**Hand-over after the visit: assembly machine for upright USB-A sockets**

The customer equips small connector shops. Their people still push three loose parts together by hand, and the shops can't hire enough of them. He wants a free-standing automatic assembly machine and expects to place 40 a year.

**The parts** arrive loose in bags, none over 5 g:
- steel shell, 13.1 x 5.7 mm outside, 12.5 x 5.12 mm inside, 13 mm high, with a lanced tab on each narrow side
- plastic core with contacts, base 12.4 x 5 x 2.5 mm, tongue 11.1 mm wide and 8.4 mm long
- flat rear cap, 12.4 x 5 x 1.6 mm

The core goes in first, then the cap, flush with the shell's rim. One tab is folded into each, 0.55 mm deep; about 10 N does it.

**What he asks for**
- One finished socket every 3 s, two shifts a day.
- A socket without its core or cap must not reach the good ones.
- Good sockets land in the shops' own trays, 370 x 285 x 35 mm.
- Floor space 1.3 m wide by 1.9 m deep, height 1.8 m at most.
- 320 kg at most; some shops are upstairs.
- Supplies on site: 220 V single phase, 700 W at most, and air at 0.5 MPa.
- One stop button halts everything. Restarting takes a deliberate reset.
- One operator minds several machines, so its state must show from across the room.

**Who looks after it:** a fitter with hand tools, a drill press and a plain mill. Worn tooling must go back in place without a day of setting. The rooms are dry and heated.

**Price:** he can sell it at about USD 16,000. Above that, the shops stay with hand work.

How it works, what it is made of and who makes the pieces are open.

The designer's answer:

## What three seconds and three loose parts demand

Each cycle must single out three parts, make two insertions and two folds, and check two things. The folds need about 10 N. The core and cap are smaller than the shell's inside (12.4 in 12.5 mm), so seating is light work too. Position matters more than force: a 12.4 mm part must find a 12.5 mm opening every time. Two shifts at this rate are about 19,000 shells a day, so the track that they slide on must be hard.

## Choices that set the layout

| Question | Chosen | Rejected, and why |
|---|---|---|
| Moving the shells | Straight track with a walking comb, 30 mm pitch | Dial with eight nests at 60 mm, a 153 mm pitch circle. It would fit, but needs an indexing drive and eight matched nests. |
| Driving the axes | Air cylinders against stops | Servo axes. Eleven motions have only two end places each, and the price can't carry eleven drives. |
| Feeding | Three vibrating bowls, each with a straight vibrating rail | Hand-filled magazines, which keep the labour that the customer wants to save. |
| Rear bowls | Behind the deck, on a lower shelf | On the deck. A small bowl's outlet would lie 221 mm up, 128 mm above its rail. |

Shells and cores come from behind. Together their bowls span about 0.75 m there, so the cap bowl stands at the right on its own pedestal, whose height can be set.

The rear feeders hang out behind the feet. I estimate 84 kg x 0.24 m = 20 kg·m of tipping, against 160 kg x 0.35 m = 56 kg·m from the cabinet.

## Keeping hold of the shell

The shell stands mouth down in a 13.3 mm channel, 84 mm above the deck. Slots in two combs, 5.9 mm wide, hold the shells while the stations press, then carry them 30 mm on. A stop screw sets the pitch and shock absorbers soften both ends.

The engaging cylinder pushes at one end of the table. If the farthest shell jams, 78 N x 0.352 m / 2 puts 14 N·m on each carriage, so these are the long type, listed at about 36 N·m.

## One stroke for picking and seating

The core and cap wait in their nests at the heights they will have in the socket. The same 20 mm plunge therefore picks at one end of the 56 mm traverse and seats at the other. A stop nut sets the depth. Funnels over the track lead the parts in.

- Vacuum: 0.08 MPa on a 2.5 mm hole holds 0.39 N; a 5 g part weighs 0.05 N.
- The core cylinder gives 118 N and the cap cylinder 346 N, both more than these fits need.
- At 346 N the nearer carriage takes 346 x 152 / 90 = 584 N, against a 4.61 kN rating. The offset adds about 15 N·m of roll over two carriages, to be confirmed with their maker.
- The ram hangs in front of the beam, so the beam's two M6 screws take 346 x 67 / 8 = 2,900 N together, within the preload of one, about 9 kN at class 8.8.

Each side press gives 157 N for a 10 N fold. The end of its groove stops it, so air pressure doesn't set the depth. The stake press reaches over the comb, 0.3 mm clear of its teeth.

## Shaking without breaking springs

Each bowl stands on three packs of three 1.2 mm leaves. In a small drive at full output, plain bending is 3 x 206,000 x 1.2 x 0.38 / 42² = 160 MPa. Twisting adds to it. My estimate for the worst case, the large drive, is 340 MPa reversing, to be tested.

Each rail rides on two 0.8 mm leaves. A swing of 0.5 mm gives at most 3 x 206,000 x 0.8 x 0.5 / 27.2² = 334 MPa. The magnet's gap is 0.7 mm, so 0.2 mm remains at full swing. The fatigue limit of laser-cut leaves at their clamps must be worked out before release, for bowls and rails alike.

## Forty a year: cut, fold and mill

Presswork or die-casting tools would never pay back.

| Pieces | Material | Process and what it asks |
|---|---|---|
| Frame | S235 tube | Sawn, welded, powder coated |
| Panels, control box | DC01, 1.5 mm | Laser-cut and folded; open corners |
| Deck | S235, 15 mm | Laser-cut from 16 mm, both faces ground |
| Track, combs, blades, sliders, punches | O1 tool steel | Milled soft, hardened, ground; left bare, as the rooms are dry |
| Nests, guide blocks, rams | C45, nickel plated | Milled; corners relieved for the cutter |
| Columns, slides, rails | 6061-T6 | Milled; columns and slides anodised, rails left plain. The shell rail's wear is to be tested; if it is too fast, the rail needs a steel lining |
| Bowls and their tooling | 304 | Laser-cut, rolled, wound, milled, welded |
| Drive bases | Cast iron | Sand cast for mass; 2° draft |
| Drive tops | A356 | Sand cast, to keep the moving side light |
| Springs | Spring steel | Laser-cut from hardened strip |

The mass limit holds the deck at 15 mm: 25 mm would add 35 kg and use up the whole allowance.

Cylinders, guides, absorbers, magnets, valves and controls are bought in standard sizes. The track, each comb, each punch and the cap nest sit on two dowels, so a fitter can change a worn one without setting its place again. The pillar under the nest has two as well: on one dowel each, both could turn, and the nest would have to be squared to its rail.

## Air, wires and stopping

Most tubes and leads that go below pass through six 40 mm deck holes; those of the control box run down inside its post. Membrane grommets keep stray parts out of the controls below. The moving heads have slack loops.

The stop button opens a safety relay, which cuts the feeders, the valves' supply and the air. All eleven cylinders have closed-centre valves, meant to hold them still; with plain valves the rams, presses, blades and gate could still draw back. Air stays trapped in the cylinders, so each valve has a hand override: pressed after a stop, it vents both sides. A vented cylinder has no air left to brake its next stroke, so hands must stay out while it homes. A reset must come before the start. The screen sits about 1.45 m up on a post, with a three-colour light beside it.

Fibre sensors look for core and cap over the track. A faulty socket is tracked to a gate in the chute and falls through a closed tube into a box on the floor. Good ones slide into the tray, which is drawn further forward but must be pushed back under the chute for work.

## Building and servicing it

1. Weld and coat the cabinet; fit the feet and controls.
2. On the bench, dowel pillars and track to the deck. The track is the datum.
3. Add separators, transfer, stake press, chute, rails, clinch press and heads.
4. Lower the deck onto the frame with four screws; fit the post, its control box and the light.
5. Set the bowls. Shims bring the rear outlets to their rails; the pedestal sets the third.
6. Pipe, wire, and step through the cycle at low pressure.

A jammed shell outlet is cleared through a slot in its side.

## Check against the brief

| Target | Verdict |
|---|---|
| 3 s a socket | To be tested. Travel takes 2.15 s at the set speeds, leaving 0.85 s for nine valve changes, braking and vacuum build-up. If that is too short, moves must overlap. Each bowl must also deliver 20 parts a minute. |
| No incomplete socket among the good | To be tested; both parts are looked for and the gate is in place. |
| Core in, then cap flush with the rim | To be tested. The strokes are set for it, but the shell has 0.2 mm of play in its channel and the core only 0.1 mm in the shell. |
| Fold 0.55 mm deep | To be tested. The stops give 0.55 mm on nominal sizes, with 157 N against 10 N; springback is open. |
| Customer's trays | The tray fits the 600 x 450 mm shelf. Whether sockets bounce out after their 0.26 m fall is to be tested. |
| 1.3 x 1.9 x 1.8 m | Met: 1.13 x 1.65 x 1.60 m, cabinet door shut. |
| 320 kg | 285 kg estimated without the guard; to be weighed with it. How it is taken upstairs must be worked out. |
| 220 V, 700 W | To be measured. The ratings add up to 3 x 176 + 3 x 20 + 100 = 688 VA, before the losses in the 24 V supply and the controllers, which can carry it past 700. The feeders' output must then be capped. |
| Air at 0.5 MPa | Met for the folds, which get 157 N for 10 N; all forces are worked at it. The air use has still to be worked out. |
| Stop and reset | Reset met by the circuit. Stop to be tested: the feeders are cut off and all eleven cylinders have closed-centre valves, but how far they run on against the trapped air is open, and so is how hard a vented one starts again. Valves, ejectors, lamp and contactor take 11 x 2 + 2 + 3 + 1 = 28 of the controller's 32 outputs. |
| State visible | Met by the tower light from the front and left, with lenses 1.45 to 1.59 m up. From the rear and rear right the control box, 1.54 m high, hides green and amber, so the light must stand 0.1 m higher. |
| Plain upkeep | Met for the track, combs, punches and cap nest; the heads, side presses and bowls still need setting, which is to be timed. |
| USD 16,000 | Not costed. Cylinders on stops, the straight track and tool-free sheet work serve it. |

Weak spots still open:
- The bowls' wipers and sorters must be trimmed with real parts.
- The sensors see that core and cap are present, not how well the tabs are folded. A poor fold can reach the tray, so a sensor must be added or the customer asked whether sampling will do.

The gravest one: there is no guard round the presses and heads, so safe minding is missed. Open access helps setting, but 346 N can crush a finger, and a stopped ram can keep pressing until its valve is vented by hand. Before delivery a guard must enclose them and the comb, and opening it must trip the safety relay; the mass limit leaves 35 kg for it. Its door and switch have still to be worked out, and so has its way round the three rails, the chute, the post and the comb's cylinder, which stands 83 mm out past the deck's front.

The model that follows doesn't have the guard yet. The release waits for it, for a trial of guard and stop together, for a costing that includes it, and for the leaves' fatigue limit.

design.py (build123d, millimetres) builds the pieces and their assembly, and ends with product, the parts list, where each made piece names the folder of its shop programs. Its other words: bodies: what moves as one, the first standing still; joins: how the copies of a body hold; joints: a tree, each at 0 in the pose drawn; stops: copies that meet at the end of a range; springs: their two ends; cables: drawn only; order: each copy with the way it comes from, and how far; show: about six seconds of the product at work; beside: lies by the product; bends: pressed aside as the other moves; yearly: how many are made in a year; spec: the ratings, loads, sizes and flows of such a product; drives: what moves each axis; tools: tool points with their payload. Part 1 of 5:

FILE: design.py
"""Bowl-fed pneumatic machine that assembles upright USB-A sockets from a shell, a core and a rear cap."""

from collections import namedtuple
from contextlib import contextmanager
from math import cos, degrees, pi, radians, sin, tan

from build123d import *


# ---------------------------------------------------------------- sizes
# Cabinet: x = 0 is its middle, y = 0 its front
WIDTH, DEPTH, DECK_Z, DECK_T = 600, 750, 850, 15
TUBE, TUBE_WALL, DECK_TUBE_WALL, TUBE_R = 45, 2.5, 4, 5
SHEET, PAN_DEPTH, PANEL_GAP, DOOR_GAP = 1.5, 16, 0.15, 3
EDGE_CHAMFER = 0.4  # on cut edges that a hand meets, where the piece is too large to be tumbled
PAD_Z, PAD_T, SILL_Z = 60, 12, 130  # foot pads, top of the bottom tubes
SHELF_Z, SHELF_REACH = 565, 450
BRACE, BRACE_WALL, BRACE_REACH = 30, 2, 300  # under the rear frame
FRAME_TOP = DECK_Z - DECK_T
INNER_W, INNER_D, INNER_H = WIDTH - 2 * TUBE, DEPTH - 2 * TUBE, FRAME_TOP - TUBE - SILL_Z
TUBE_X = (WIDTH - TUBE) / 2
DECK_SCREW_Y, DECK_BOSS = (122, 692), (20, 10)
REAR_PLATE_X, REAR_PLATE_Y, REAR_PLATE_T, SHIM, FOOT_WASHER = (-400, 290), (790, 1180), 6, 2, (17, 3)
PANEL_PLATE_W, PANEL_PLATE_Z, PANEL_PLATE_T, PANEL_SCREWS, PANEL_SCREW_Z, PLATE_LUG = 630, (160, 500), 2, 600, (190, 470), (45, 25, 5)  # mounting plate
DIN_Z, DIN_LENGTH, DIN_SCREW, EARTH_AT = (250, 410), 540, 255, (-280, 330, 0)
PLUG_AT = (60, 1080, 0)
MAINS_AT, AIR_AT, AIR_UNIT_AT = (60, 260), (-10, 400), (-160, 400)  # x, z on the rear panel
AIR_UNIT_SCREWS, GLAND_HOLE, GROMMET_HOLE, LEAD_HOLE, FEEDER_LEAD_HOLE = 80, 20.5, 25, 12, 8
LOCK_WASHER, EARTH_LUG, DOOR_EARTH_AT = 0.5, (20, 0.8), (-280, -60, 0)
CLIP_SIDE, CLIP_EYE, DOOR_CLIP_AT, FRAME_CLIP_AT = 14, 3.5, 50, (-268, 350)  # they hold the earth wire's loop at the hinge
LATCH_IN, LATCH_SIZE, LATCH_CUT, LATCH_SCREWS = 55, (28, 90), (20, 62), 76
KEEPER, KEEPER_PLAY, TONGUE, SPINDLE_SQUARE = (28, 30, 3), 0.6, (61, 18, 2.5), 6
TRAY, TRAY_AT = (370, 285, 35), (-37, -262)

# Workpiece: a USB 2.0 series A receptacle that stands mouth down. Its shell is 13.1 x 5.7 outside and 12.5 x 5.12 inside, and the plug's way is 8.9 deep.
# Over that lie the core's base and the flat cap, which is alike on both faces and at both ends; their edges are chamfered 0.3.
# Each narrow side of the shell comes with a lanced tab, which about 10 N fold into a notch of the core or the cap
PART_W, PART_T, PART_H, PART_PLAY, PLUG_WAY = 13.1, 5.7, 13, 0.2, 8.9
INSERT_W, INSERT_T, INSERT_PLAY = 12.4, 5, 0.15  # the core's base and the cap
CORE_BASE, CORE_TONGUE_W, CORE_TONGUE_H = 2.5, 11.1, 8.4
CHANNEL, SLOT, CORNER_R = PART_W + PART_PLAY, PART_T + PART_PLAY, 1.6
NEST_W, NEST_T, TONGUE_WAY = INSERT_W + INSERT_PLAY, INSERT_T + INSERT_PLAY, CORE_TONGUE_W + 2 * PART_PLAY

# Tooling: heights are over the deck. Core and cap wait in their nests at the heights that they have in the socket, so one stroke picks and seats them
TRACK_X, TRACK_W, TRACK_Y = -48, 30, (80, 390)
BED, FLOOR, LOW_WALL, HEADROOM = 66, 84, 90, 0.3
RIM, CORE_SEAT = FLOOR + PART_H, FLOOR + PLUG_WAY
HIGH_WALL, CORE_FLOOR, CAP_FLOOR = RIM + HEADROOM, CORE_SEAT - CORE_TONGUE_H, CORE_SEAT + CORE_BASE
PITCH, EXIT_Y = 30, 75
CAP_CHECK_Y, CLINCH_Y, CAP_Y, STAKE_Y, CORE_CHECK_Y, CORE_Y, ENTRY_Y = (EXIT_Y + n * PITCH for n in (1, 2, 3, 5, 6, 7, 10))
PILLAR, PILLAR_SCREWS, TRACK_PILLAR_Y = (24, 40), 24, (170, 335)
GRIND_STOCK, DECK_STOCK = 0.15, 0.5
DOWEL, DOWEL_LENGTH, DOWEL_TIGHT, DOWEL_FREE = 5, 16, 4.98, 5.02
DOWEL_TRAVEL = 2  # of a pair's second dowel in its slot
PIN, PIN_LENGTH, PIN_TIGHT, PIN_FREE = 3, 8, 2.98, 3.02  # small dowels
NEST_PIN = (8, 16)  # from the middle of the cap nest's pillar; it keeps nest and pillar from turning on their dowels
STRIP_Y, STRIP_T, STRIP_SCREW_X, STRIP_SCREW_Y, STRIP_PIN_Y = (154, 360), 5, 11, (180, 240, 300, 345), (210, 325)
BACKING_X, BACKING_Z, FUNNEL_LEAD, PORT_FLARE = -11, CORE_SEAT + 0.2, 1, (0.4, 4)
ANVIL_Y, ANVIL_TOP, ANVIL_SCREW_Y, ANVIL_PIN_Y = (86, 153), 110, (92, 112), (102, 142)
NEST_BOSS, NEST_FIBRE_Z = (-7.3, 100), CAP_FLOOR + 1.3
GROOVE, SLIDE_PLAY, COVER_T, FLANGE_T, SPANNER_GAP = 12, 0.06, 3, 6, (7, 9)
SEPARATOR_STROKE, SEPARATOR_END, SEPARATOR_W, SEPARATOR_NOSE = 40, -138, 29, 14
SEPARATOR_AXIS, SEPARATOR_PILLARS, SEPARATOR_BODY = FLOOR + GROOVE / 2, (-115, -10), (-119, -97)
SEPARATOR_COVER, SEPARATOR_COVER_SCREWS = (-130, -56), [(x, y) for x in (-112, -64) for y in (-10.5, 10.5)]
CORE_COVER, CORE_COVER_SCREWS = (SEPARATOR_COVER[0], -7.5), [*SEPARATOR_COVER_SCREWS, *[(-20, y) for y in (-10.5, 10.5)]]
SEPARATOR_TIE_Y, SEPARATOR_TIE_Z, BLADE_PLAY, BLADE_LEAD, SHELL_FIBRE = 8, 75, 0.3, 0.5, (-36, -5, FLOOR + 3)
PRESS_STROKE, PRESS_END, PRESS_W, PRESS_DEEP, PRESS_GROOVE_H = 10, -79, 36, 19, 14
PRESS_BODY, NOSE_W, NOSE_ROOT, NOSE_EDGE, DENT, STAKE_POST = (-60, -30), 5, 8, (1.5, 2), 0.55, (-52, -44)
PRESS_COVER, PRESS_COVER_SCREWS = (-72, -17), [(x, y) for x in (-53, -36) for y in (-13, 13)]
PRESS_TIE_Y, PRESS_SIDE_SCREWS, STAKE_Z, CLINCH_Z = 12, [(-55, -13), (-33, -13)], 77, 105
STAKE_EDGE_Z, CLINCH_EDGE_Z, CLINCH_ARM_Z = (BACKING_Z, CAP_FLOOR - 0.3), CAP_FLOOR + 0.2, RIM - 4
STAND_X, STAND_T, STAND_ARM, STAND_SCREWS = (2, 34), 16, (-24, 108, 126), (10, 26)

# Transfer
ENGAGE, TABLE_X, TABLE_Y, TABLE_Z = 10, (-135, -85), (55, 354), (13, 25)
CROSS_RAIL_X, CROSS_RAIL_Y, CROSS_RAIL, LONG_RAIL = -120, (100, 300), 95, 275
BAR_X, BAR_Y, BAR_Z, BAR_FLANGE, BAR_WEB = -100, (100, 350), (38, 46.5, LOW_WALL + HEADROOM), 28, 13
BAR_CARRIAGE_Y, BAR_NOTCH, BAR_NOTCH_Z = (125, 315), (204, 276), 54
COMB_T, COMB_BACK, COMB_TIP, COMB_Y, COMB_ARM = 6, -118, -55.5, (90, 240, 358, 381), -78
COMB_TOOTH, COMB_NOTCH = 2.5, (STAKE_Y - 6, STAKE_Y + PITCH + 6)
COMB_SCREW_Y, COMB_PIN_Y = ((110, 150, 190), (290, 315, 340)), ((130, 170), (302, 328))
END_PLATE_X, END_PLATE_T, END_PLATE_TOP, END_PLATE_SCREWS = (-165, -81), 10, 84, (-126, -106)
ADVANCE_X, ADVANCE_Z, ADVANCE_OUT, STOP_SCREW_Z, ABSORBER_Z = -150, 64, 55, 73, 54  # the rod stays 5 short of its stroke's end
LUG_W, LUG_T, LUG_SCREWS = 22, 10, 12
DRIVER_X, DRIVER_Y, DRIVER_Z, DRIVER_SCREW_Z = (-91, -81), 8, (3, 46), (29, 39)
TWIN_Y, TWIN_BODY, TWIN_RODS, TWIN_SIZE, TWIN_SCREWS = 23, 87, 26, (42, 17), (-60, 30)

# Chute and reject gate
CHUTE_W, CHUTE_H, CHUTE_LENGTH, CHUTE_T, CHUTE_SLOPE, CHUTE_Z = 30, 22, 155, 1, 33, 57.5
CHUTE_NOTCH, CHUTE_SCREWS, CHUTE_SCREW_H = (22, 32), (12, 68), 13
GATE_STROKE, GATE_W, GATE_Y, GATE_Z, GATE_SCREWS = 30, 20, (54.5, 110, 118), 38, [(-20, 49), (-12, 49)]
GATE_CYLINDER, GATE_CYLINDER_AT, GATE_CYLINDER_SCREWS = (18, 36, 77), (-16, 103, 36), (17, 57)
BRACKET_X, BRACKET_Y, BRACKET_T, BRACKET_H, BRACKET_SCREWS = (-33, 15), (10, 96), 8, 68, [(5, 22), (5, 42)]
DROP_Y, DROP_TUBE, DROP_WALL, REJECT_BOX = 74, (25, 40), 1.5, (140, 100, 80)

# Pick-and-place heads: x and y from the ram's axis. The slide runs between two stops, and its cylinder has stroke to spare at both
TRAVERSE, TRAVERSE_SPARE, PLUNGE, CAP_RAIL_Z, CORE_RAIL_Z = 56, 2, 20, 128, 198
PLUNGE_SPARE = 5  # of an upright cylinder's stroke, left when its stop nut ends the plunge
PICK_X, CAP_PUNCH_Z, CORE_PUNCH_Z = TRACK_X + TRAVERSE, RIM + PLUNGE, CAP_FLOOR + PLUNGE
RAM_W, RAM_Y, RAM_Z, RAM_CARRIAGE_Z, RAM_PORT_Z = 30, (-8, 10), (140, 200), 176, 152
RAM_RAIL, RAM_RAIL_Z, PUNCH_FLANGE_Z, PUNCH_SCREWS, PUNCH_PINS, VACUUM_D = 100, 164, 130, 22, [(-5.5, -4), (5.5, 4)], 2.5
SLIDE_Y, SLIDE_Z, SLIDE_HALF, SLIDE_ARM, SLIDE_END, EAR_X, PIN_X, PIN_UP = (23, 35), (110, 216), 22, 18, 195, (28, 46), 37, 48
SLIDE_HOLE_X, DOG_X, DOG_T, DOG_TOP, DOG_SCREWS, DOG_STOP_Z = (88, 162), (165, 175, 193), 5, 34, 24, 28
HEAD_CARRIAGE_X, HEAD_RAIL, HEAD_RAIL_X = (62, 152), 200, 77
BEAM_X, BEAM_Y, BEAM_HALF, BEAM_SCREW_X = (-25, 203), (51, 67), 20, (70, 140)
COLUMN_X, COLUMN_T, COLUMN_DOWEL_X = (60, 150), 24, (88, 122)
MOUNT_HALF, MOUNT_BACK, MOUNT_T, MOUNT_SCREWS = 25, 37, 11, 24
HOLDER_X, HOLDER_SCREW_X, HOLDER_T, STOP_PLATE_T, STOP_PLATE_SCREWS = (85, 95, 127), (105, 119), 10, 8, 22

# Linear feeders: parts run toward -x
LEAN, FEEDER_W, FEEDER_HALF, FEEDER_BASE, FEEDER_BAR = 12, 40, 50, 26, (52, 68)
FEEDER_FOOT, FEEDER_FOOT_T, FEEDER_FOOT_SCREWS = (-82, 94), 6, (-73, 85)
FEEDER_LEAF, FEEDER_CLAMP, FEEDER_LEAF_SCREWS, FEEDER_SCREW_Z = (36, 0.8), (13, 3), 20, (19, 60)
FEEDER_COVER_Z, FEEDER_COVER_SCREWS, FEEDER_LEAD = (7, 53), [(-28, 13), (32, 13)], (4, 38)
FEEDER_GAP, FEEDER_SWING = 0.7, 0.5  # the magnet's gap at rest, and the bar's swing each way at full output
SMALL_MAGNET_X, SMALL_MAGNET_SCREWS, SMALL_ARMATURE_T, SMALL_ARMATURE_SCREWS = (-22, 18), (-12, 8), 8, 18
SEAT_HALF, SEAT_SCREW_X, SEAT_SCREW_Y, RAIL_SCREW_X = 45, 30, -15, 18
RAIL_Z, WIDE_RAIL, NARROW_RAIL, RAIL_STRIP_T, RAIL_GAP, OUTLET_GAP = 77, 24, 16, 1.5, 0.8, 1.3
CORE_LEDGE, CORE_RAIL_TOP, STEP_DOWN = CORE_SEAT + 0.1, FLOOR + GROOVE, 0.2  # the cores hang by their shoulders; each outlet lies a step over its rail
RAIL_FLARE, LEDGE_FLARE = (1, 30), (0.5, 6)  # each side, and over what length: an outlet's tip swings 0.34 at work and 0.67 at most
STRIP_SHORT, FULL_AT, CAP_RAIL_LUGS = 5, 25, [(127, 145), (183, 191)]  # the first two from a rail's mouth
CAP_FEEDER_X, SHELL_FEEDER_Y, CORE_FEEDER_Y = 137, 600, 555

# Bowl drives, small and large: base radius and thickness, leaf radius and width, foot circle, rubber foot, top radius, the leaves' bolts, tuned frequency
SMALL_DRIVE = dict(r=100, thick=43, leaf_r=66, leaf_w=30, feet=160, foot=(25, 25), top_r=89, bolt=6, bolt_long=20, bolts=(-7.5, 7.5), hand=1, hz=95)
LARGE_DRIVE = dict(r=157, thick=52, leaf_r=112, leaf_w=50, feet=244, foot=(40, 35), top_r=145, bolt=8, bolt_long=25, bolts=(-13, 13), hand=-1, hz=65)
SHAKE = (0.25, 0.5)  # each way at the rim: at work, and at full output
SPIGOT, SPIGOT_IN, DRIVE_GAP, TOP_T, DRAFT, CAST_STOCK, CAST_RADIUS = 10, 6, 78, 15, 2, 2, 2
LEAF_LEAN, LEAF_HALF, LEAF_T, LEAF_BOLT, LEAF_CLAMP, LEAF_ANGLES = 20, 35, 1.2, 28, (14, 5), (90, 210, 330)
LEAVES, LEAF_SPACER, LUG_BACK = 3, 0.5, 17  # each spring is a pack, free over 42, with spacers between the leaves and on both seats
PACK_T = LEAVES * LEAF_T + (LEAVES + 1) * LEAF_SPACER  # from seat to seat
FOOT_ANGLES, SKIRT_T, SKIRT_H, SKIRT_SCREWS, SKIRT_LEAD_Z = (0, 120, 240), 1, 91, (20, 90, 160), 56
MAGNET_SIDE, MAGNET_SCREWS, MAGNET_GAP, ARMATURE_T, PAD_H = 56, 36, 0.5, 12, 3

# Bowls: outside radius, height, wall, spiral's width, thickness, turns and top, angle at which it leaves, outlet's radius, cone
SMALL_BOWL = dict(r=93, h=73, t=1.5, w=12, bar=2, turns=2, top=60, leave=180, cone=64, hand=1)
LARGE_BOWL = dict(r=152, h=138, t=2, w=18, bar=3, turns=2.5, top=116, leave=200, out_r=161, cone=120, hand=-1)
BOWL_FLOOR_T, CONE_TOP, CONE_H, CROSSING, RAMP_NOTCH, PAN_DOOR = 4, 22, 36, 50, 28, 15
GUIDE_BAR, GUIDE_KINK, GUIDE_LEAD, LARGE_GUIDE = (1.5, 6), (8, 37), 50, ((132, 212), (152.5, 182.8))
SMALL_PAN = dict(r=121, off=15, toward=350, start=205, end=420, floor=34, rim=64)
LARGE_PAN = dict(r=224, start=12, end=300, step=260, floor=33, rim=128, low=76)
SIDE_BOWL_X, REAR_BOWL_Y, BOWL_PINS = 455, 960, 104

# Bowl tooling. On the spiral's last turn a wiper lets only one layer of lying parts pass. Then
#   caps: a second wiper, set down on the track, leaves a ledge of 4, off which all fall that lie crosswise;
#   cores: a sorter's fibre reads each one and its air jet blows back all but one pose; in the selector's slot the tongue drops and the core hangs;
#   shells: a sorter passes those that lead with the mouth, seam down; the outlet's fall then stands them on the mouth, broadside on
# Wipers as (angle at the wall, lean from the tangent, gap over the track)
CAP_TOOLING = dict(out_r=105, fence=109.5, start=232, width=12, z=(-5, HIGH_WALL - CAP_FLOOR), wipers=[(100, 34, 2.3), (128, 24, 0.3)])
CORE_TOOLING = dict(out_r=107, fence=113.3, start=248, width=17, z=(-12, CORE_RAIL_TOP - CORE_LEDGE), wipers=[(100, 34, 6)])
SHELL_WIPER, SMALL_WIPER, LARGE_WIPER = (15, 35, 6.7), (32, 8, 20), (44, 12, 16)  # the blades: length, height, degrees that they span
WIPER_SCARF = 20  # degrees, at a small wiper's root
FENCE_LEAD, FENCE_IN = 15, 0.4  # the shell fence: degrees of the track over which its mouth opens, and how far it ends inside the outlet's cheek
SORTER, SORTER_HOLES, SORTER_UP, SMALL_BOWL["sorter"], LARGE_BOWL["sorter"] = (24, 14, 6), 10, 2.5, 168, 325
HANGING_FROM, PAN_NOTCH, SELECTOR_TABS, SHELL_FENCE_H = 30, (13.5, 26.5, 8), (300, 15), 8
OUTLET, OUTLET_MOUTH, OUTLET_STRIP_W, OUTLET_WALL, GUSSET_T, GUSSET_REACH, GUSSET_ARC = 125, 20, 6, 2.5, 2, 95, 80
FALL, FALL_AT, FALL_R, FALL_GAP, FALL_MOUTH = 38, 35, 15, 7, (15, 0.5)

# Pedestal
PEDESTAL_AT, PEDESTAL, PEDESTAL_R, PEDESTAL_T, PEDESTAL_HOLES = (481, 57), 350, 55, 4, 274
LIP_LENGTH, LIP_H, PEDESTAL_BASE_T, PEDESTAL_SPARE = 236, 22, 6, [(81, 13), (81, -23)]
INNER_CHANNEL, OUTER_CHANNEL, CHANNEL_Y, TAB = (155, 36, 500), (164, 40, 450), 145, (16, 18)
CLAMP_Z, CLAMP_X, CLAMP_LOW_Z, SLOT_W = 464, 50, (268, 324, 382), 12

# Post, control box and lamp
POST_AT, POST_D, POST_WALL, POST_HOLE, BOX_Z, BOX_TURN = (160, 58), 40, 2, 22, 435, 58
COLLAR, COLLAR_FLANGE, COLLAR_SEAT, COLLAR_BORE, COLLAR_SCREWS, COLLAR_SET_Z = (66, 36), (78, 12), 6, 25, 53, 24
BOX_W, BOX_D, BOX_H, BOX_KNEE, BOX_SLOPE, BOX_MARGIN, BOX_GAP = 260, 145, 256, 75, 21, 20, 2
PIVOT_X, PIVOT_IN, PIVOT_PIN, BUSH_D, PIVOT_PLAY = 101, 8, 30, 13, 0.5
BOX_FOOT, STAY_R, STAY_T, STAY_HOOK = (90, 6), 80, 3, (25, 23)
SCREEN, SCREEN_CUT, SCREEN_SCREWS, SCREEN_UP, BUTTON_X, BUTTON_Z = (220, 160), (186, 132), (204, 146), 98, (-80, 0, 80), 40
LAMP_AT, LAMP_SCREWS, LAMP_OUT, LAMP_LEAN, LAMP_SWIVEL, LAMP_D, LENS_H, LAMP_RING, LAMP_BASE = (-17, 48), 42, 66, 10, -7, 53, 45, 5, (55, 117)

# Things on the deck
CONTROLLER, CONTROLLER_SCREWS = (88, 76, 56), 96
CONTROLLERS_AT = [*[(242, 392 + 84 * n) for n in range(4)], *[(-222, 562 + 84 * n) for n in range(2)]]
CONTROLLER_PLUG, PLUGGED = (21, 40), (4, 6)  # y and z on the outer side of the rearmost two
MANIFOLD_AT, MANIFOLD_SCREWS, MANIFOLD_Z, VALVES, VALVE_PITCH = (-222, 272), (60, 146), 36, 13, 10.5
JETS_AT, JET_SCREWS, JETS = (-20, 712), (60, 31), 2  # the sorters' valves
DECK_HOLES, DECK_HOLE_D = dict(front=(52, 84), left=(-228, 148), valves=(-175, 163), middle=(195, 256), right=(125, 520), rear=(-150, 470)), 40
DECK_WAYS = [(1, 0, 8.2), (6, 8, 6.2), (12, 14.5, 4.2)]  # through each grommet: how many, on what radius, how wide

# Standard and bought parts
THREAD_PITCH = {3: 0.5, 4: 0.7, 5: 0.8, 6: 1, 8: 1.25, 10: 1.5, 12: 1.75}
ABSORBER_PITCH = 1  # miniature shock absorbers are M8 x 1
CLEARANCE = {3: 3.4, 4: 4.5, 5: 5.5, 6: 6.6, 8: 9, 10: 11, 12: 13.5}
SCREW_HEAD = {3: (5.5, 2.5), 4: (7, 3), 5: (8.5, 4), 6: (10, 5), 8: (13, 6), 10: (16, 8)}  # ISO 4762: head, key
COUNTERBORE = {3: 6, 4: 8, 5: 9.5, 6: 11, 8: 14}
FLAT_HEAD = 2.24  # ISO 10642: head over thread
BUTTON_HEAD = {3: (5.7, 1.65, 2), 4: (7.6, 2.2, 2.5)}  # ISO 7380: head, height, key
CLINCH = {4: (5.4, 7.9), 5: (6.4, 8.7)}  # self-clinching nut: shank, body
NUT = {3: (5.5, 2.4), 4: (7, 3.2), 5: (8, 4.7), 6: (10, 5.2), 10: (16, 8.4), 12: (18, 10.8)}  # ISO 4032
GUIDE_12 = dict(w=12, h=8, pitch=25, top=13, gap=3, wide=27, long=35, holes=(15, 20), deep=3.5)
GUIDE_12_LONG = dict(GUIDE_12, long=45.4, holes=(20, 20))  # under the transfer table, which its cylinder pushes at one end
GUIDE_15 = dict(w=15, h=10, pitch=40, top=16, gap=4, wide=32, long=42, holes=(20, 25), deep=4)
SEPARATOR_CYLINDER = dict(bore=16, stroke=SEPARATOR_STROKE, side=29, long=68.5, holes=20, screw=4, sunk=4.5, rod=8, thread=4, out=5, tail=0)
PRESS_CYLINDER = dict(bore=20, stroke=PRESS_STROKE, side=36, long=48.5, holes=24, screw=4, sunk=4.5, rod=8, thread=4, out=5, tail=0)
CORE_CYLINDER = dict(bore=20, stroke=PLUNGE, side=36, long=53.5, holes=24, screw=4, sunk=6.5, rod=10, thread=6, out=7, tail=16)
CAP_CYLINDER = dict(bore=32, stroke=PLUNGE, side=50, long=68.5, holes=34, screw=5, sunk=7.5, rod=12, thread=6, out=7, tail=28)
ROUND_D, ROUND_LONG, ROUND_NOSE, ROUND_ROD, ROUND_PORTS = 20, 112, 17, (22, 38), (6, 106)  # ISO 6432, bore 16, stroke 60
ROD_END_LONG, ROD_END_THREAD, ROD_END_W = 30, 12, 9
EYE = ROUND_ROD[1] - ROD_END_THREAD + ROD_END_LONG
FLOATING = {4: (10, 14, 6), 6: (16, 20, 9)}  # body, its length, studs
PORT_IN, PORT_DEEP, VALVE_SOCKET, REAR_RECESS = 7, 4, (17, 7), 1.5

# Sizes that follow
SHELL_RAIL_X, CORE_RAIL_X = TRACK_X - SEPARATOR_STROKE, PICK_X + SEPARATOR_STROKE
SMALL_HEIGHT, LARGE_HEIGHT = (drive["foot"][1] + drive["thick"] + DRIVE_GAP + TOP_T for drive in (SMALL_DRIVE, LARGE_DRIVE))
REAR_Z, PEDESTAL_Z = (DECK_Z + z + STEP_DOWN - SMALL_BOWL["top"] - SMALL_HEIGHT for z in (CORE_LEDGE, CAP_FLOOR))
LARGE_BOWL["out_z"] = DECK_Z + FLOOR + STEP_DOWN - REAR_Z - LARGE_HEIGHT
SIDE_BOWL_AT = (SIDE_BOWL_X, CAP_Y - CAP_TOOLING["out_r"])
CORE_BOWL_AT = (CORE_RAIL_X + CORE_TOOLING["out_r"], REAR_BOWL_Y)
SHELL_BOWL_AT = (SHELL_RAIL_X - LARGE_BOWL["out_r"], REAR_BOWL_Y)
CAP_RAIL = (PICK_X + PILLAR[0] / 2 + RAIL_GAP - CAP_FEEDER_X, SIDE_BOWL_X - OUTLET - OUTLET_GAP - CAP_FEEDER_X)
SHELL_RAIL = (ENTRY_Y + SEPARATOR_W / 2 + RAIL_GAP - SHELL_FEEDER_Y, REAR_BOWL_Y - OUTLET - OUTLET_GAP - SHELL_FEEDER_Y)
CORE_RAIL = (CORE_Y + SEPARATOR_W / 2 + RAIL_GAP - CORE_FEEDER_Y, REAR_BOWL_Y - OUTLET - OUTLET_GAP - CORE_FEEDER_Y)
DROP_Z = (REJECT_BOX[2] + 10, DECK_Z + GATE_Z - 1)
TONGUE_Z = PAN_DEPTH + KEEPER[2] + KEEPER_PLAY
END_PLATE_Y = (TABLE_Y[0] - END_PLATE_T, TABLE_Y[0])
LUG_Y, LUG_Z = END_PLATE_Y[0] + ADVANCE_OUT + EYE, ADVANCE_Z - ROD_END_W / 2 - LUG_T / 2
TWIN_FACE = DRIVER_X[0] - 5 - TWIN_RODS
BEAM_MID, PULL_Y = sum(BEAM_Y) / 2, SLIDE_Y[0] - ROD_END_W / 2
DOG_Y, STOP_OFFSET = SLIDE_Y[1] + DOG_T / 2, BEAM_MID - sum(SLIDE_Y) / 2
STAND_Y = (CLINCH_Y - PRESS_W / 2 - STAND_T, CLINCH_Y - PRESS_W / 2)

# ---------------------------------------------------------------- features
UP, DOWN, RIGHT, LEFT, BACK, FRONT = (0, 0, 1), (0, 0, -1), (1, 0, 0), (-1, 0, 0), (0, 1, 0), (0, -1, 0)
LOW = (Align.CENTER, Align.CENTER, Align.MIN)
CUT = Mode.SUBTRACT


def about(size, middle=0):
    return middle - size / 2, middle + size / 2


def grid(xs, ys, z):
    return [(x, y, z) for x in xs for y in ys]


def polar(radius, angle, z=0):
    return radius * cos(radians(angle)), radius * sin(radians(angle)), z


def facing(at, z_dir, x_dir=None):
    return Plane(origin=at, z_dir=z_dir) if x_dir is None else Plane(origin=at, x_dir=x_dir, z_dir=z_dir)


def aim(at, z_dir, x_dir=None):
    return facing(at, z_dir, x_dir).location


def moved(place, point):
    return tuple((place * Pos(point)).position)


def turned(place, way):
    return tuple(Vector(moved(place, way)) - place.position)


def block(x, y, z, mode=Mode.ADD):
    """A box between two x, two y and two z."""
    with Locations((min(x), min(y), min(z))):
        Box(abs(x[1] - x[0]), abs(y[1] - y[0]), abs(z[1] - z[0]), align=Align.MIN, mode=mode)


def rounds(d, points, way, length, mode=Mode.ADD):
    with Locations(*[aim(point, way) for point in points]):
        Cylinder(d / 2, length, align=LOW, mode=mode)


def hexagon(across, z, mode=Mode.ADD):
    with BuildSketch(Plane.XY.offset(z[0])) as section:
        RegularPolygon(across / 2, 6, major_radius=False)
    extrude(section.sketch, z[1] - z[0], mode=mode)


def outline(corners, plane=Plane.XY, radii=()):
    """A closed outline, with radii as (corner, radius)."""
    with BuildSketch(plane) as section:
        Polygon(*corners, align=None)
        for corner, radius in radii:
            fillet(section.vertices().sort_by_distance((*corners[corner], 0))[0], radius)
    return section.sketch


def profile_y(corners, y, radii=(), mode=Mode.ADD):
    """An outline in x and z, drawn out between two y."""
    extrude(outline(corners, Plane.XZ.offset(-y[0]), radii), y[1] - y[0], dir=BACK, mode=mode)


def profile_x(corners, x, radii=(), mode=Mode.ADD):
    """An outline in y and z, drawn out between two x."""
    extrude(outline(corners, Plane.YZ.offset(x[0]), radii), x[1] - x[0], dir=RIGHT, mode=mode)


def profile_z(corners, z, radii=(), mode=Mode.ADD):
    extrude(outline(corners, Plane.XY.offset(z[0]), radii), z[1] - z[0], dir=UP, mode=mode)


def pad(size, radius, at, way, length, mode=Mode.ADD, x_dir=None):
    """A rectangle with round corners, drawn out from a point."""
    with BuildSketch(facing(at, way, x_dir)) as section:
        RectangleRounded(*size, radius)
    extrude(section.sketch, length, dir=way, mode=mode)


def slots(ends, width, way, length):
    """Slots with round ends, each between two points."""
    for a, b in ends:
        a, b = Vector(a), Vector(b)
        with BuildSketch(facing((a + b) / 2, way, b - a)) as section:
            SlotCenterToCenter((b - a).length, width)
        extrude(section.sketch, length, dir=way, mode=CUT)


def turn(corners, start=0, angle=360, mode=Mode.ADD):
    """An outline in radius and z, revolved about z."""
    revolve(outline(corners, Plane.XZ.rotated((0, 0, start))), Axis.Z, angle, mode=mode)


def ring(radii, z, start=0, angle=360, mode=Mode.ADD):
    turn([(radii[0], z[0]), (radii[1], z[0]), (radii[1], z[1]), (radii[0], z[1])], start, angle, mode)


def channel(width, height, t, along, length, radius=None):
    """Sheet bent to a U, its back on z = 0, drawn out along x or y to both sides."""
    radius = radius or t
    with BuildSketch(Plane.YZ if along == "x" else Plane.XZ) as section:
        with Locations((0, height)):
            RectangleRounded(width, 2 * height, radius + t)
            RectangleRounded(width - 2 * t, 2 * (height - t), radius, mode=CUT)
        with Locations((0, 2 * height)):
            Rectangle(2 * width, 2 * height, mode=CUT)
    extrude(section.sketch, length / 2, both=True)


def pan(width, length, height=PAN_DEPTH, t=SHEET):
    """Sheet with four flanges and open corners, its face on z = 0."""
    corner = 2 * t + 1
    channel(width, height, t, "y", length - 2 * corner)
    channel(length, height, t, "x", width - 2 * corner)


Hole = namedtuple("Hole", "kind d at way depth blind head pitch")
LEFT_OUT = []


@contextmanager
def undrilled(which=lambda hole: True):
    """Pieces built within it are the blanks: these holes are listed, not cut."""
    LEFT_OUT.append((which, []))
    yield LEFT_OUT[-1][1]
    LEFT_OUT.pop()


def bore(kind, d, points, way, depth, blind=False, head=None, pitch=0):
    """Holes from points along a way. A blind one ends in the drill's point; under a thread the drill goes 2.5 pitches further."""
    holes = [Hole(kind, d, Vector(point), Vector(way), depth, blind, head, pitch) for point in points]
    for which, listed in LEFT_OUT:
        if which(holes[0]):
            return listed.extend(holes)
    if kind == "slot":
        return slots(map(slot_ends, points), d, way, depth)
    rounds(d, points, way, depth, CUT)
    if head:
        with Locations(*[aim(point, way) for point in points]):
            if kind == "sink":
                Cone(head[0] / 2, 0, head[0] / 2, align=LOW, mode=CUT)
            else:
                Cylinder(head[0] / 2, head[1], align=LOW, mode=CUT)
    if blind:
        core, beyond = d - pitch, 2.5 * pitch
        rounds(core, points, way, depth + beyond, CUT)
        with Locations(*[aim(hole.at + hole.way * (depth + beyond), way) for hole in holes]):
            Cone(core / 2, 0, 0.3 * core, align=LOW, mode=CUT)


def drilled(d, points, way, depth, blind=False):
    bore("drill", d, points, way, depth, blind)


def clear(m, points, way, depth):
    bore("drill", CLEARANCE[m], points, way, depth)


def sunk(m, points, way, depth, seat):
    bore("drill", CLEARANCE[m], points, way, depth, head=(COUNTERBORE[m], seat))


def countersunk(m, points, way, depth):
    bore("sink", CLEARANCE[m], points, way, depth, head=(FLAT_HEAD * m, 0))


def tapped(m, points, way, depth, blind=True, pitch=None):
    bore("tap", m, points, way, depth, blind, pitch=pitch or THREAD_PITCH[m])


def reamed(d, points, way, depth, blind=True):
    bore("ream", d, points, way, depth, blind)


def slot_ends(point):
    return [Vector(point) + Vector(x, 0, 0) for x in about(DOWEL_TRAVEL)]


def hole_and_slot(points, way, depth, blind=True):
    """For two dowels in line along x: the hole gives the place, and the slot's flanks the angle."""
    reamed(DOWEL_FREE, points[:1], way, depth, blind)
    bore("slot", DOWEL_FREE, points[1:], way, depth, blind)


def break_edges(edges, wide=EDGE_CHAMFER):
    """Chamfers cut edges; a blank still has them square."""
    if not LEFT_OUT:
        chamfer(edges, wide)


def level_edges(part, *heights):
    return ShapeList(edge for z in heights for edge in part.edges().filter_by(Plane.XY).filter_by_position(Axis.Z, *about(0.1, z)))


def flange_edges(part, height, t):
    """The long edges at the tips of flanges."""
    return level_edges(part, height).filter_by(lambda edge: edge.length > 2 * t)


def slant_edges(part):
    return part.edges().filter_by(GeomType.LINE).filter_by(lambda edge: 0.1 < abs((edge % 0).Z) < 0.9)


def end_edges(part, end):
    """At a channel's first (0) or last (-1) end; their chamfers run on along the web and the flanges."""
    return part.faces().sort_by(Axis.Y)[end].edges().filter_by(GeomType.CIRCLE)


def opening_edges(part, *heights):
    """The edges of the holes and slots in the level faces at these heights."""
    faces = [face for z in heights for face in part.faces().filter_by(Axis.Z).filter_by_position(Axis.Z, *about(0.1, z))]
    return ShapeList(edge for face in faces for wire in face.inner_wires() for edge in wire.edges())


def flared(x, way, flare, length):
    """The outline of a way along x that opens toward its +x end."""
    half = [(x[0], way / 2), (x[1] - length, way / 2), (x[1], way / 2 + flare)]
    return [*half, *[(at, -y) for at, y in reversed(half)]]


def uncovered(guide, places, carriages):
    return [p for p in places if all(abs(p - c) > guide["long"] / 2 + 3 for c in carriages)]


def rail_holes(guide, length, carriages=()):
    """Places along a rail of its holes, less those that carriages stand over."""
    count = int((length - 10) // guide["pitch"]) + 1
    return uncovered(guide, [(n - (count - 1) / 2) * guide["pitch"] for n in range(count)], carriages)


def diagonal(cylinder, sign=1):
    return [(k * cylinder["holes"] / 2, k * sign * cylinder["holes"] / 2) for k in (-1, 1)]


# ---------------------------------------------------------------- cabinet
def square_tube(length, side=TUBE, wall=TUBE_WALL):
    pad((side, side), 2 * wall, (0, 0, 0), UP, length)
    pad((side - 2 * wall, side - 2 * wall), wall, (0, 0, 0), UP, length, CUT)


def mitre(z, toward, side=TUBE):
    """Cuts a tube's end at 45 degrees; its long side is -x."""
    profile_y([(-side / 2, z), (side / 2, z), (side / 2, z + toward * side)], about(2 * side), mode=CUT)


def make_upright():
    with BuildPart() as part:
        square_tube(FRAME_TOP - PAD_Z - PAD_T)
    return part.part


def make_plate_lug():
    with BuildPart() as part:
        block((0, PLATE_LUG[0]), about(PLATE_LUG[1]), (0, PLATE_LUG[2]))
        fillet(part.edges().filter_by(Axis.Z).group_by(Axis.X)[-1], 5)
        tapped(5, [((INNER_D - PANEL_SCREWS) / 2, 0, 0)], UP, PLATE_LUG[2], False)
    return part.part


def make_cross_tube():
    with BuildPart() as part:
        square_tube(INNER_W)
    return part.part


def make_side_tube():
    with BuildPart() as part:
        square_tube(INNER_D)
    return part.part


def make_deck_tube():
    with BuildPart() as part:
        square_tube(INNER_D, wall=DECK_TUBE_WALL)
        drilled(DECK_BOSS[0] + 0.2, [(TUBE / 2, 0, y - TUBE) for y in DECK_SCREW_Y], LEFT, DECK_TUBE_WALL)
    return part.part


def make_deck_boss():  # welded flush into the tube, for a full thread
    with BuildPart() as part:
        Cylinder(DECK_BOSS[0] / 2, DECK_BOSS[1], align=LOW)
        tapped(8, [(0, 0, DECK_BOSS[1])], DOWN, DECK_BOSS[1], False)
    return part.part


def make_shelf_arm():
    with BuildPart() as part:
        square_tube(SHELF_REACH)
        mitre(SHELF_REACH, -1)
    return part.part


def make_shelf_rail():
    with BuildPart() as part:
        square_tube(WIDTH)
        mitre(0, 1)
        mitre(WIDTH, -1)
    return part.part


BRACE_LENGTH = round(BRACE_REACH / cos(pi / 4))


def make_brace():
    with BuildPart() as part:
        square_tube(BRACE_LENGTH, BRACE, BRACE_WALL)
        mitre(0, 1, BRACE)
        mitre(BRACE_LENGTH, -1, BRACE)
    return part.part


def make_foot_pad():
    with BuildPart() as part:
        pad((TUBE, TUBE), TUBE_R, (0, 0, 0), UP, PAD_T)
        tapped(12, [(0, 0, 0)], UP, PAD_T, False)
    return part.part


def inset_panel(width, height):
    pan(width - 2 * PANEL_GAP, height - 2 * PANEL_GAP)


def make_front_panel():
    with BuildPart() as part:
        inset_panel(INNER_W, FRAME_TOP - TUBE - SHELF_Z)
    return part.part


def make_knee_panel():
    with BuildPart() as part:
        inset_panel(INNER_W, SHELF_Z - TUBE - SILL_Z)
    return part.part


def make_shelf_top():
    with BuildPart() as part:
        inset_panel(INNER_W, SHELF_REACH - TUBE)
        break_edges(flange_edges(part, PAN_DEPTH, SHEET))
    return part.part


def make_side_panel():
    with BuildPart() as part:
        inset_panel(INNER_D, INNER_H)
    return part.part


def drop_section(play, at, way, length, mode=CUT):
    pad([side + 2 * play for side in DROP_TUBE], 2 * DROP_WALL + play, at, way, length, mode, RIGHT)


def make_floor_panel():
    with BuildPart() as part:
        inset_panel(INNER_W, INNER_D)
        drop_section(0.2, (TRACK_X, DEPTH / 2 - DROP_Y, 0), UP, SHEET)
        break_edges(flange_edges(part, PAN_DEPTH, SHEET))
    return part.part


PANEL_MID = SILL_Z + INNER_H / 2


def on_rear(x, z):
    return x, z - PANEL_MID, 0


def make_rear_panel():
    with BuildPart() as part:
        inset_panel(INNER_W, INNER_H)
        slots([(on_rear(-60, z), on_rear(60, z)) for z0 in (160, 700) for z in range(z0, z0 + 60, 15)], 5, UP, SHEET)  # vents
        break_edges(opening_edges(part, 0))
        drilled(GLAND_HOLE, [on_rear(*MAINS_AT)], UP, SHEET)
        drilled(GROMMET_HOLE, [on_rear(*AIR_AT)], UP, SHEET)
        clear(5, [on_rear(x, AIR_UNIT_AT[1] + 40) for x in about(AIR_UNIT_SCREWS, AIR_UNIT_AT[0])], UP, SHEET)
    return part.part


def latch_cutout(x):
    pad(LATCH_CUT, 1, (x, 0, 0), UP, SHEET, CUT)
    clear(4, grid([x], about(LATCH_SCREWS), 0), UP, SHEET)


DOOR_W = INNER_D - 2 * DOOR_GAP


def make_cabinet_door():
    with BuildPart() as part:
        pan(DOOR_W, INNER_H - 2 * DOOR_GAP)
        latch_cutout(DOOR_W / 2 - LATCH_IN)
        drilled(4, [DOOR_EARTH_AT], UP, SHEET)
    return part.part


def make_keeper():  # the door shuts on its face and the latch turns behind it
    with BuildPart() as part:
        block((0, KEEPER[0]), about(KEEPER[1]), (0, KEEPER[2]))
        fillet(part.edges().filter_by(Axis.Z).group_by(Axis.X)[-1], 5)
    return part.part


def make_latch_tongue():
    with BuildPart() as part:
        pad(TONGUE[:2], 5, ((TONGUE[0] - TONGUE[1]) / 2, 0, 0), UP, TONGUE[2])
        block(about(SPINDLE_SQUARE + 0.2), about(SPINDLE_SQUARE + 0.2), (0, TONGUE[2]), CUT)
    return part.part


def drive_feet(drive, at, angle=0):
    return [(at[0] + x, at[1] + y, 0) for x, y, _ in (polar(drive["feet"] / 2, a + angle) for a in FOOT_ANGLES)]


def make_feeder_plate():
    with BuildPart() as part:
        block(REAR_PLATE_X, REAR_PLATE_Y, (0, REAR_PLATE_T))
        fillet(part.edges().filter_by(Axis.Z), 30)
        break_edges(part.edges().filter_by(Plane.XY))
        drilled(11, drive_feet(LARGE_DRIVE, SHELL_BOWL_AT) + drive_feet(SMALL_DRIVE, CORE_BOWL_AT, 90), UP, REAR_PLATE_T)  # each drive can be shifted 2.5 to its rail
    return part.part


PLATE_NUTS = grid(about(2 * DIN_SCREW), DIN_Z, 0) + [EARTH_AT]


def make_mounting_plate():  # x along the cabinet's depth, y up
    with BuildPart() as part:
        block(about(PANEL_PLATE_W), PANEL_PLATE_Z, (0, PANEL_PLATE_T))
        fillet(part.edges().filter_by(Axis.Z), 5)
        clear(5, grid(about(PANEL_SCREWS), PANEL_SCREW_Z, 0), UP, PANEL_PLATE_T)
        drilled(CLINCH[4][0], PLATE_NUTS, UP, PANEL_PLATE_T)
    return part.part


def make_drop_tube():  # takes rejects from under the gate to a box under the cabinet, shut off from the electrics all the way
    with BuildPart() as part:
        drop_section(0, (0, 0, 0), UP, DROP_Z[1] - DROP_Z[0], Mode.ADD)
        drop_section(-DROP_WALL, (0, 0, 0), UP, DROP_Z[1] - DROP_Z[0])
    return part.part


def make_reject_box():
    with BuildPart() as part:
        pan(*REJECT_BOX, CHUTE_T)
    return part.part


# ---------------------------------------------------------------- deck
ON_TRACK, ON_SHELL_SEPARATOR, ON_CORE_SEPARATOR = Pos(TRACK_X, 0, 0), Pos(TRACK_X, ENTRY_Y, 0), Pos(PICK_X, CORE_Y, 0) * Rot(0, 0, 180)
ON_CAP_NEST = Pos(PICK_X, CAP_Y, 0)
PILLAR_PLACES = [
    *[Pos(TRACK_X, y, 0) for y in TRACK_PILLAR_Y],
    ON_CAP_NEST,
    ON_SHELL_SEPARATOR * Pos(SEPARATOR_PILLARS[0], 0, 0) * Rot(0, 0, 90),
    *[ON_CORE_SEPARATOR * Pos(x, 0, 0) * Rot(0, 0, 90) for x in SEPARATOR_PILLARS],
]
FEEDER_PLACES = dict(cap=Pos(CAP_FEEDER_X, CAP_Y, 0), shell=Pos(SHELL_RAIL_X, SHELL_FEEDER_Y, 0) * Rot(0, 0, 90), core=Pos(CORE_RAIL_X, CORE_FEEDER_Y, 0) * Rot(0, 0, 90))
COLUMN_Y = [y + BEAM_MID for y in (CAP_Y, CORE_Y)]
UNDER_DECK = [moved(place, (0, y, 0)) for place in PILLAR_PLACES for y in about(PILLAR_SCREWS)]
UNDER_COLUMNS = grid([PICK_X + x for x in BEAM_SCREW_X], COLUMN_Y, 0) + grid(STAND_SCREWS, [sum(STAND_Y) / 2], 0)
PILLAR_DOWELS = [moved(place, (0, 0, 0)) for place in PILLAR_PLACES]
COLUMN_DOWELS = grid([PICK_X + x for x in COLUMN_DOWEL_X], COLUMN_Y, 0)
CROSS_RAIL_AT = CROSS_RAIL_X + ENGAGE / 2
CROSS_RAIL_SCREWS = rail_holes(GUIDE_12_LONG, CROSS_RAIL)
POST_SCREWS = [polar(COLLAR_SCREWS / 2, a) for a in range(0, 360, 90)]


def make_deck(stock=0):  # both faces are ground
    with BuildPart() as part:
        block(about(WIDTH), (0, DEPTH), (-DECK_T - stock, stock))
        fillet(part.edges().filter_by(Axis.Z), 3)
        break_edges(part.edges().filter_by(Plane.XY))
        rounds(DECK_HOLE_D, [(*at, stock) for at in DECK_HOLES.values()], DOWN, DECK_T + 2 * stock, CUT)
        rounds(POST_HOLE, [(*POST_AT, stock)], DOWN, DECK_T + 2 * stock, CUT)
        drop_section(0.6, (TRACK_X, DROP_Y, stock), DOWN, DECK_T + 2 * stock)
        countersunk(8, grid(about(2 * TUBE_X), DECK_SCREW_Y, 0), DOWN, DECK_T)
        clear(6, UNDER_DECK + UNDER_COLUMNS, DOWN, DECK_T)
        reamed(DOWEL_TIGHT, PILLAR_DOWELS + COLUMN_DOWELS, DOWN, DOWEL_LENGTH / 2 + 1)
        reamed(PIN_TIGHT, [moved(ON_CAP_NEST, (*NEST_PIN, 0))], DOWN, PIN_LENGTH / 2 + 1)
        tapped(3, grid([CROSS_RAIL_AT + x for x in CROSS_RAIL_SCREWS], CROSS_RAIL_Y, 0), DOWN, 7)
        tapped(4, grid([TWIN_FACE + TWIN_SCREWS[0]], about(TWIN_SCREWS[1], TWIN_Y), 0), DOWN, 9)
        tapped(4, [(x, y, 0) for at, y in CONTROLLERS_AT for x in about(CONTROLLER_SCREWS, at)], DOWN, 9)
        for screws, at in ((MANIFOLD_SCREWS, MANIFOLD_AT), (JET_SCREWS, JETS_AT)):
            tapped(4, grid(*map(about, screws, at), 0), DOWN, 9)
        tapped(5, [moved(Pos(*POST_AT, 0), point) for point in POST_SCREWS], DOWN, 10)
        tapped(6, [(*at, 0) for at in BRACKET_SCREWS] + [moved(place, (x, 0, 0)) for place in FEEDER_PLACES.values() for x in FEEDER_FOOT_SCREWS], DOWN, 9.5)
    return part.part


def make_pillar():
    with BuildPart() as part:
        block(about(PILLAR[0]), about(PILLAR[1]), (0, BED))
        clear(6, grid([0], about(PILLAR_SCREWS), BED), DOWN, BED)
        reamed(DOWEL_TIGHT, [(0, 0, BED)], DOWN, DOWEL_LENGTH / 2 + 1)
        reamed(DOWEL_FREE, [(0, 0, 0)], UP, DOWEL_LENGTH / 2 + 1)
    return part.part


def make_nest_pillar():  # has a second, small dowel at each end
    with BuildPart() as part:
        add(make_pillar())
        reamed(PIN_TIGHT, [(*NEST_PIN, BED)], DOWN, PIN_LENGTH / 2 + 1)
        reamed(PIN_FREE, [(*NEST_PIN, 0)], UP, PIN_LENGTH / 2 + 1)
    return part.part


def pillar_seat(place):
    tapped(6, [moved(place, (0, y, BED)) for y in about(PILLAR_SCREWS)], UP, 11)
    reamed(DOWEL_FREE, [moved(place, (0, 0, BED))], UP, DOWEL_LENGTH / 2 + 1)


# ---------------------------------------------------------------- track, separators, side presses
def make_track(stock=0):
    half, floor = TRACK_W / 2, FLOOR + stock
    with BuildPart() as part:
        block(about(TRACK_W), TRACK_Y, (BED - stock, HIGH_WALL))
        block((-half, 0), TRACK_Y, (LOW_WALL, HIGH_WALL), CUT)  # the comb reaches over the left wall
        block(about(CHANNEL), TRACK_Y, (floor, HIGH_WALL), CUT)
        block((-half, 0), about(SLOT, ENTRY_Y), (floor, LOW_WALL), CUT)
        block((0, half), about(SLOT, CLINCH_Y), (CLINCH_ARM_Z - HEADROOM, HIGH_WALL), CUT)
        for y in TRACK_PILLAR_Y:
            pillar_seat(Pos(0, y, 0))
        tapped(3, grid([STRIP_SCREW_X], STRIP_SCREW_Y + ANVIL_SCREW_Y, HIGH_WALL), DOWN, 6.5)
        reamed(PIN_TIGHT, grid([STRIP_SCREW_X], STRIP_PIN_Y + ANVIL_PIN_Y, HIGH_WALL), DOWN, PIN_LENGTH / 2 + 1)
        clear(4, [(half, y, STAKE_Z) for y in about(2 * PRESS_TIE_Y, STAKE_Y)] + [(half, y, SEPARATOR_TIE_Z) for y in about(2 * SEPARATOR_TIE_Y, ENTRY_Y)], LEFT, TRACK_W)
    return part.part


STRIP_TOP = HIGH_WALL + STRIP_T


def backing(y):
    """A lip that hangs over the comb's teeth and guides the top of each shell; its rear end leads them in."""
    face = -CHANNEL / 2
    profile_z([(BACKING_X, y[0]), (face, y[0]), (face, y[1] - 3), (face - 1, y[1]), (BACKING_X, y[1])], (BACKING_Z, HIGH_WALL))

def make_track_strip(bevelled=True):  # keeps the shells down, and has a funnel over each shell that takes a core or a cap
    notch = about(SLOT, STAKE_Y)
    with BuildPart() as part:
        block((BACKING_X, TRACK_W / 2), STRIP_Y, (HIGH_WALL, STRIP_TOP))
        backing((STRIP_Y[0], notch[0]))
        backing((notch[1], STRIP_Y[1]))
        for y in (CAP_Y, CORE_Y):
            block(about(NEST_W), about(NEST_T, y), (HIGH_WALL, STRIP_TOP), CUT)
            rounds(2 * CORNER_R, grid(about(NEST_W - 2 * CORNER_R), about(NEST_T, y), HIGH_WALL), UP, STRIP_T, CUT)
            if bevelled:
                for wider in (0, FUNNEL_LEAD):
                    with BuildSketch(facing((0, y, STRIP_TOP - FUNNEL_LEAD + wider), UP, RIGHT)):
                        RectangleRounded(NEST_W + 2 * wider, NEST_T + 2 * wider, 0.5 + wider)
                loft(ruled=True, mode=CUT)
        clear(3, grid([STRIP_SCREW_X], STRIP_SCREW_Y, STRIP_TOP), DOWN, STRIP_T)
        reamed(PIN_FREE, grid([STRIP_SCREW_X], STRIP_PIN_Y, STRIP_TOP), DOWN, STRIP_T, False)
        tapped(3, [(0, CORE_CHECK_Y, STRIP_TOP)], DOWN, STRIP_T, False)  # fibre sensor: is the core in?
    return part.part


def make_anvil():  # its hardened lip backs the shell opposite the clinch's edge, and two screws tie it to that press
    with BuildPart() as part:
        block((BACKING_X, TRACK_W / 2), ANVIL_Y, (HIGH_WALL, STRIP_TOP))
        block((BACKING_X, TRACK_W / 2), about(PRESS_W, CLINCH_Y), (STRIP_TOP, ANVIL_TOP))
        backing(ANVIL_Y)
        clear(3, grid([STRIP_SCREW_X], ANVIL_SCREW_Y, STRIP_TOP), DOWN, STRIP_T)
        reamed(PIN_FREE, [(STRIP_SCREW_X, ANVIL_PIN_Y[0], STRIP_TOP)], DOWN, STRIP_T, False)
        reamed(PIN_FREE, [(STRIP_SCREW_X, ANVIL_PIN_Y[1], ANVIL_TOP)], DOWN, ANVIL_TOP - HIGH_WALL, False)
        clear(4, grid([BACKING_X], about(2 * PRESS_TIE_Y, CLINCH_Y), CLINCH_Z), RIGHT, TRACK_W / 2 - BACKING_X)
        tapped(3, [(0, CAP_CHECK_Y, STRIP_TOP)], DOWN, STRIP_T, False)  # fibre sensor: is the cap on?
    return part.part


def nest(end, way, length, width, floor):
    """A slot that a part runs along to its end; the corners there are relieved, so that the part reaches it."""
    block((end - way * length, end), about(width), (floor, floor + PART_H), CUT)
    rounds(2 * CORNER_R, grid([end - way * CORNER_R], about(width), floor), UP, PART_H, CUT)


def make_cap_nest():
    left, right = about(PILLAR[0])
    with BuildPart() as part:
        block((left, right), about(PILLAR[1]), (BED, FLOOR))
        block((left, right), about(NARROW_RAIL), (FLOOR, RIM - 0.1))
        block((left, NEST_BOSS[0]), about(NARROW_RAIL), (FLOOR, NEST_BOSS[1]))
        nest(-NEST_W / 2, -1, PILLAR[0], NEST_T, CAP_FLOOR)
        profile_z(flared((0, right), NEST_T, *PORT_FLARE), (CAP_FLOOR, RIM), mode=CUT)
        pillar_seat(Pos())
        reamed(PIN_FREE, [(*NEST_PIN, BED)], UP, PIN_LENGTH / 2 + 1)
        tapped(3, [(left, 0, NEST_FIBRE_Z)], RIGHT, (PILLAR[0] - NEST_W) / 2, False)  # fibre sensor
    return part.part


def spanner_gap(slider_end, width, axis, top):
    """With the cover off, a spanner reaches the floating joint's hexagon through it."""
    block(about(SPANNER_GAP[0], slider_end - 2), about(width), (axis - SPANNER_GAP[1], top), CUT)


def separator_block(end, part, floor, cover_screws):
    """The blade runs toward +x and brings one part from the port to x = 0; the groove's end stops it."""
    (length, slot), top, face, stop = part, FLOOR + GROOVE, SEPARATOR_END + FLANGE_T, SEPARATOR_BODY[1] + SEPARATOR_STROKE
    block((SEPARATOR_END, end), about(SEPARATOR_W), (BED, top))
    block((SEPARATOR_END, face), about(SEPARATOR_W), (top, SEPARATOR_AXIS + SEPARATOR_W / 2))
    half = [(face, GROOVE / 2), (stop, GROOVE / 2), (stop, slot / 2 + CORNER_R), (stop + CORNER_R, slot / 2)]
    profile_z([*half, *[(x, -y) for x, y in reversed(half)]], (FLOOR, top), [(0, 2 * CORNER_R), (7, 2 * CORNER_R)], CUT)
    rounds(2 * CORNER_R, grid([stop - CORNER_R], about(GROOVE), FLOOR), UP, GROOVE, CUT)
    nest(length / 2, 1, 80, slot, floor)
    spanner_gap(SEPARATOR_BODY[0], SEPARATOR_W, SEPARATOR_AXIS, top)
    drilled(11, [(SEPARATOR_END, 0, SEPARATOR_AXIS)], RIGHT, FLANGE_T + 3)
    low, high = [(SEPARATOR_END, y, SEPARATOR_AXIS + z) for y, z in diagonal(SEPARATOR_CYLINDER)]
    tapped(4, [low], RIGHT, 8)
    tapped(4, [high], RIGHT, FLANGE_T, False)
    tapped(3, [(*at, top) for at in cover_screws], DOWN, 6)
    pillar_seat(Pos(SEPARATOR_PILLARS[0], 0, 0) * Rot(0, 0, 90))


def separator_port(side, way, floor):
    corners = [(across - SEPARATOR_STROKE, side * along) for along, across in flared((0, SEPARATOR_W / 2), way, *PORT_FLARE)]
    profile_z(corners, (floor, FLOOR + GROOVE), mode=CUT)


def make_shell_separator_block():
    x, y, z = SHELL_FIBRE
    with BuildPart() as part:
        separator_block(-TRACK_W / 2, (CHANNEL, SLOT), FLOOR, SEPARATOR_COVER_SCREWS)
        separator_port(1, CHANNEL, FLOOR)
        block((COMB_ARM - TRACK_X - 2, 0), about(SEPARATOR_W), (LOW_WALL, HIGH_WALL), CUT)
        tapped(4, [(-TRACK_W / 2, at, SEPARATOR_TIE_Z) for at in about(2 * SEPARATOR_TIE_Y)], LEFT, 12)
        drilled(2.5, [(x, y, BED)], UP, z + 2 - BED, True)  # a side-view fibre looks through the far wall at the shell's broad face
        tapped(3, [(x, y, BED)], UP, 9, False)
        drilled(2, [(x, -SLOT / 2, z)], FRONT, -y - SLOT / 2 - 0.5)
    return part.part


def make_core_separator_block():
    with BuildPart() as part:
        separator_block(SEPARATOR_NOSE, (NEST_W, NEST_T), CORE_FLOOR, CORE_COVER_SCREWS)
        separator_port(-1, TONGUE_WAY, CORE_FLOOR)
        separator_port(-1, NEST_W, CORE_SEAT - 0.1)
        tapped(3, [(-SEPARATOR_STROKE, 0, BED)], UP, CORE_FLOOR - BED, False)  # fibre sensor under the tongue
        pillar_seat(Pos(SEPARATOR_PILLARS[1], 0, 0) * Rot(0, 0, 90))
    return part.part


def blade(way, thick, z, stock):
    """It is thinner than the part, so that it passes the next one in the queue."""
    tip, side = -SEPARATOR_STROKE - way / 2, GROOVE - SLIDE_PLAY + 2 * stock
    with BuildPart() as part:
        block(SEPARATOR_BODY, about(side), about(side))
        block((SEPARATOR_BODY[1], tip), about(thick - BLADE_PLAY), [max(-side / 2, min(k - SEPARATOR_AXIS, side / 2)) for k in z])
        fillet(part.edges().filter_by(Axis.Z).group_by(Axis.X)[1].filter_by_position(Axis.Y, *about(SLOT)), CORNER_R)
        chamfer(part.edges().filter_by(Axis.Z).group_by(Axis.X)[-1], BLADE_LEAD)
        tapped(4, [(SEPARATOR_BODY[0], 0, 0)], RIGHT, 8)
    return part.part


def make_separator_blade(stock=0):
    return blade(CHANNEL, PART_T, (BED, LOW_WALL - 0.4), stock)


def make_core_blade(stock=0):  # as high as the core
    return blade(NEST_W, INSERT_T, (CORE_FLOOR + 0.1, RIM), stock)


def groove_cover(x, width, screws, slot_from=None):
    with BuildPart() as part:
        block(x, about(width), (0, COVER_T))
        fillet(part.edges().filter_by(Axis.Z), 1)
        if slot_from:
            pad((2 * (x[1] - slot_from), NOSE_W + 1), 0.5, (x[1], 0, 0), UP, COVER_T, CUT)
        clear(3, [(*at, 0) for at in screws], UP, COVER_T)
    return part.part
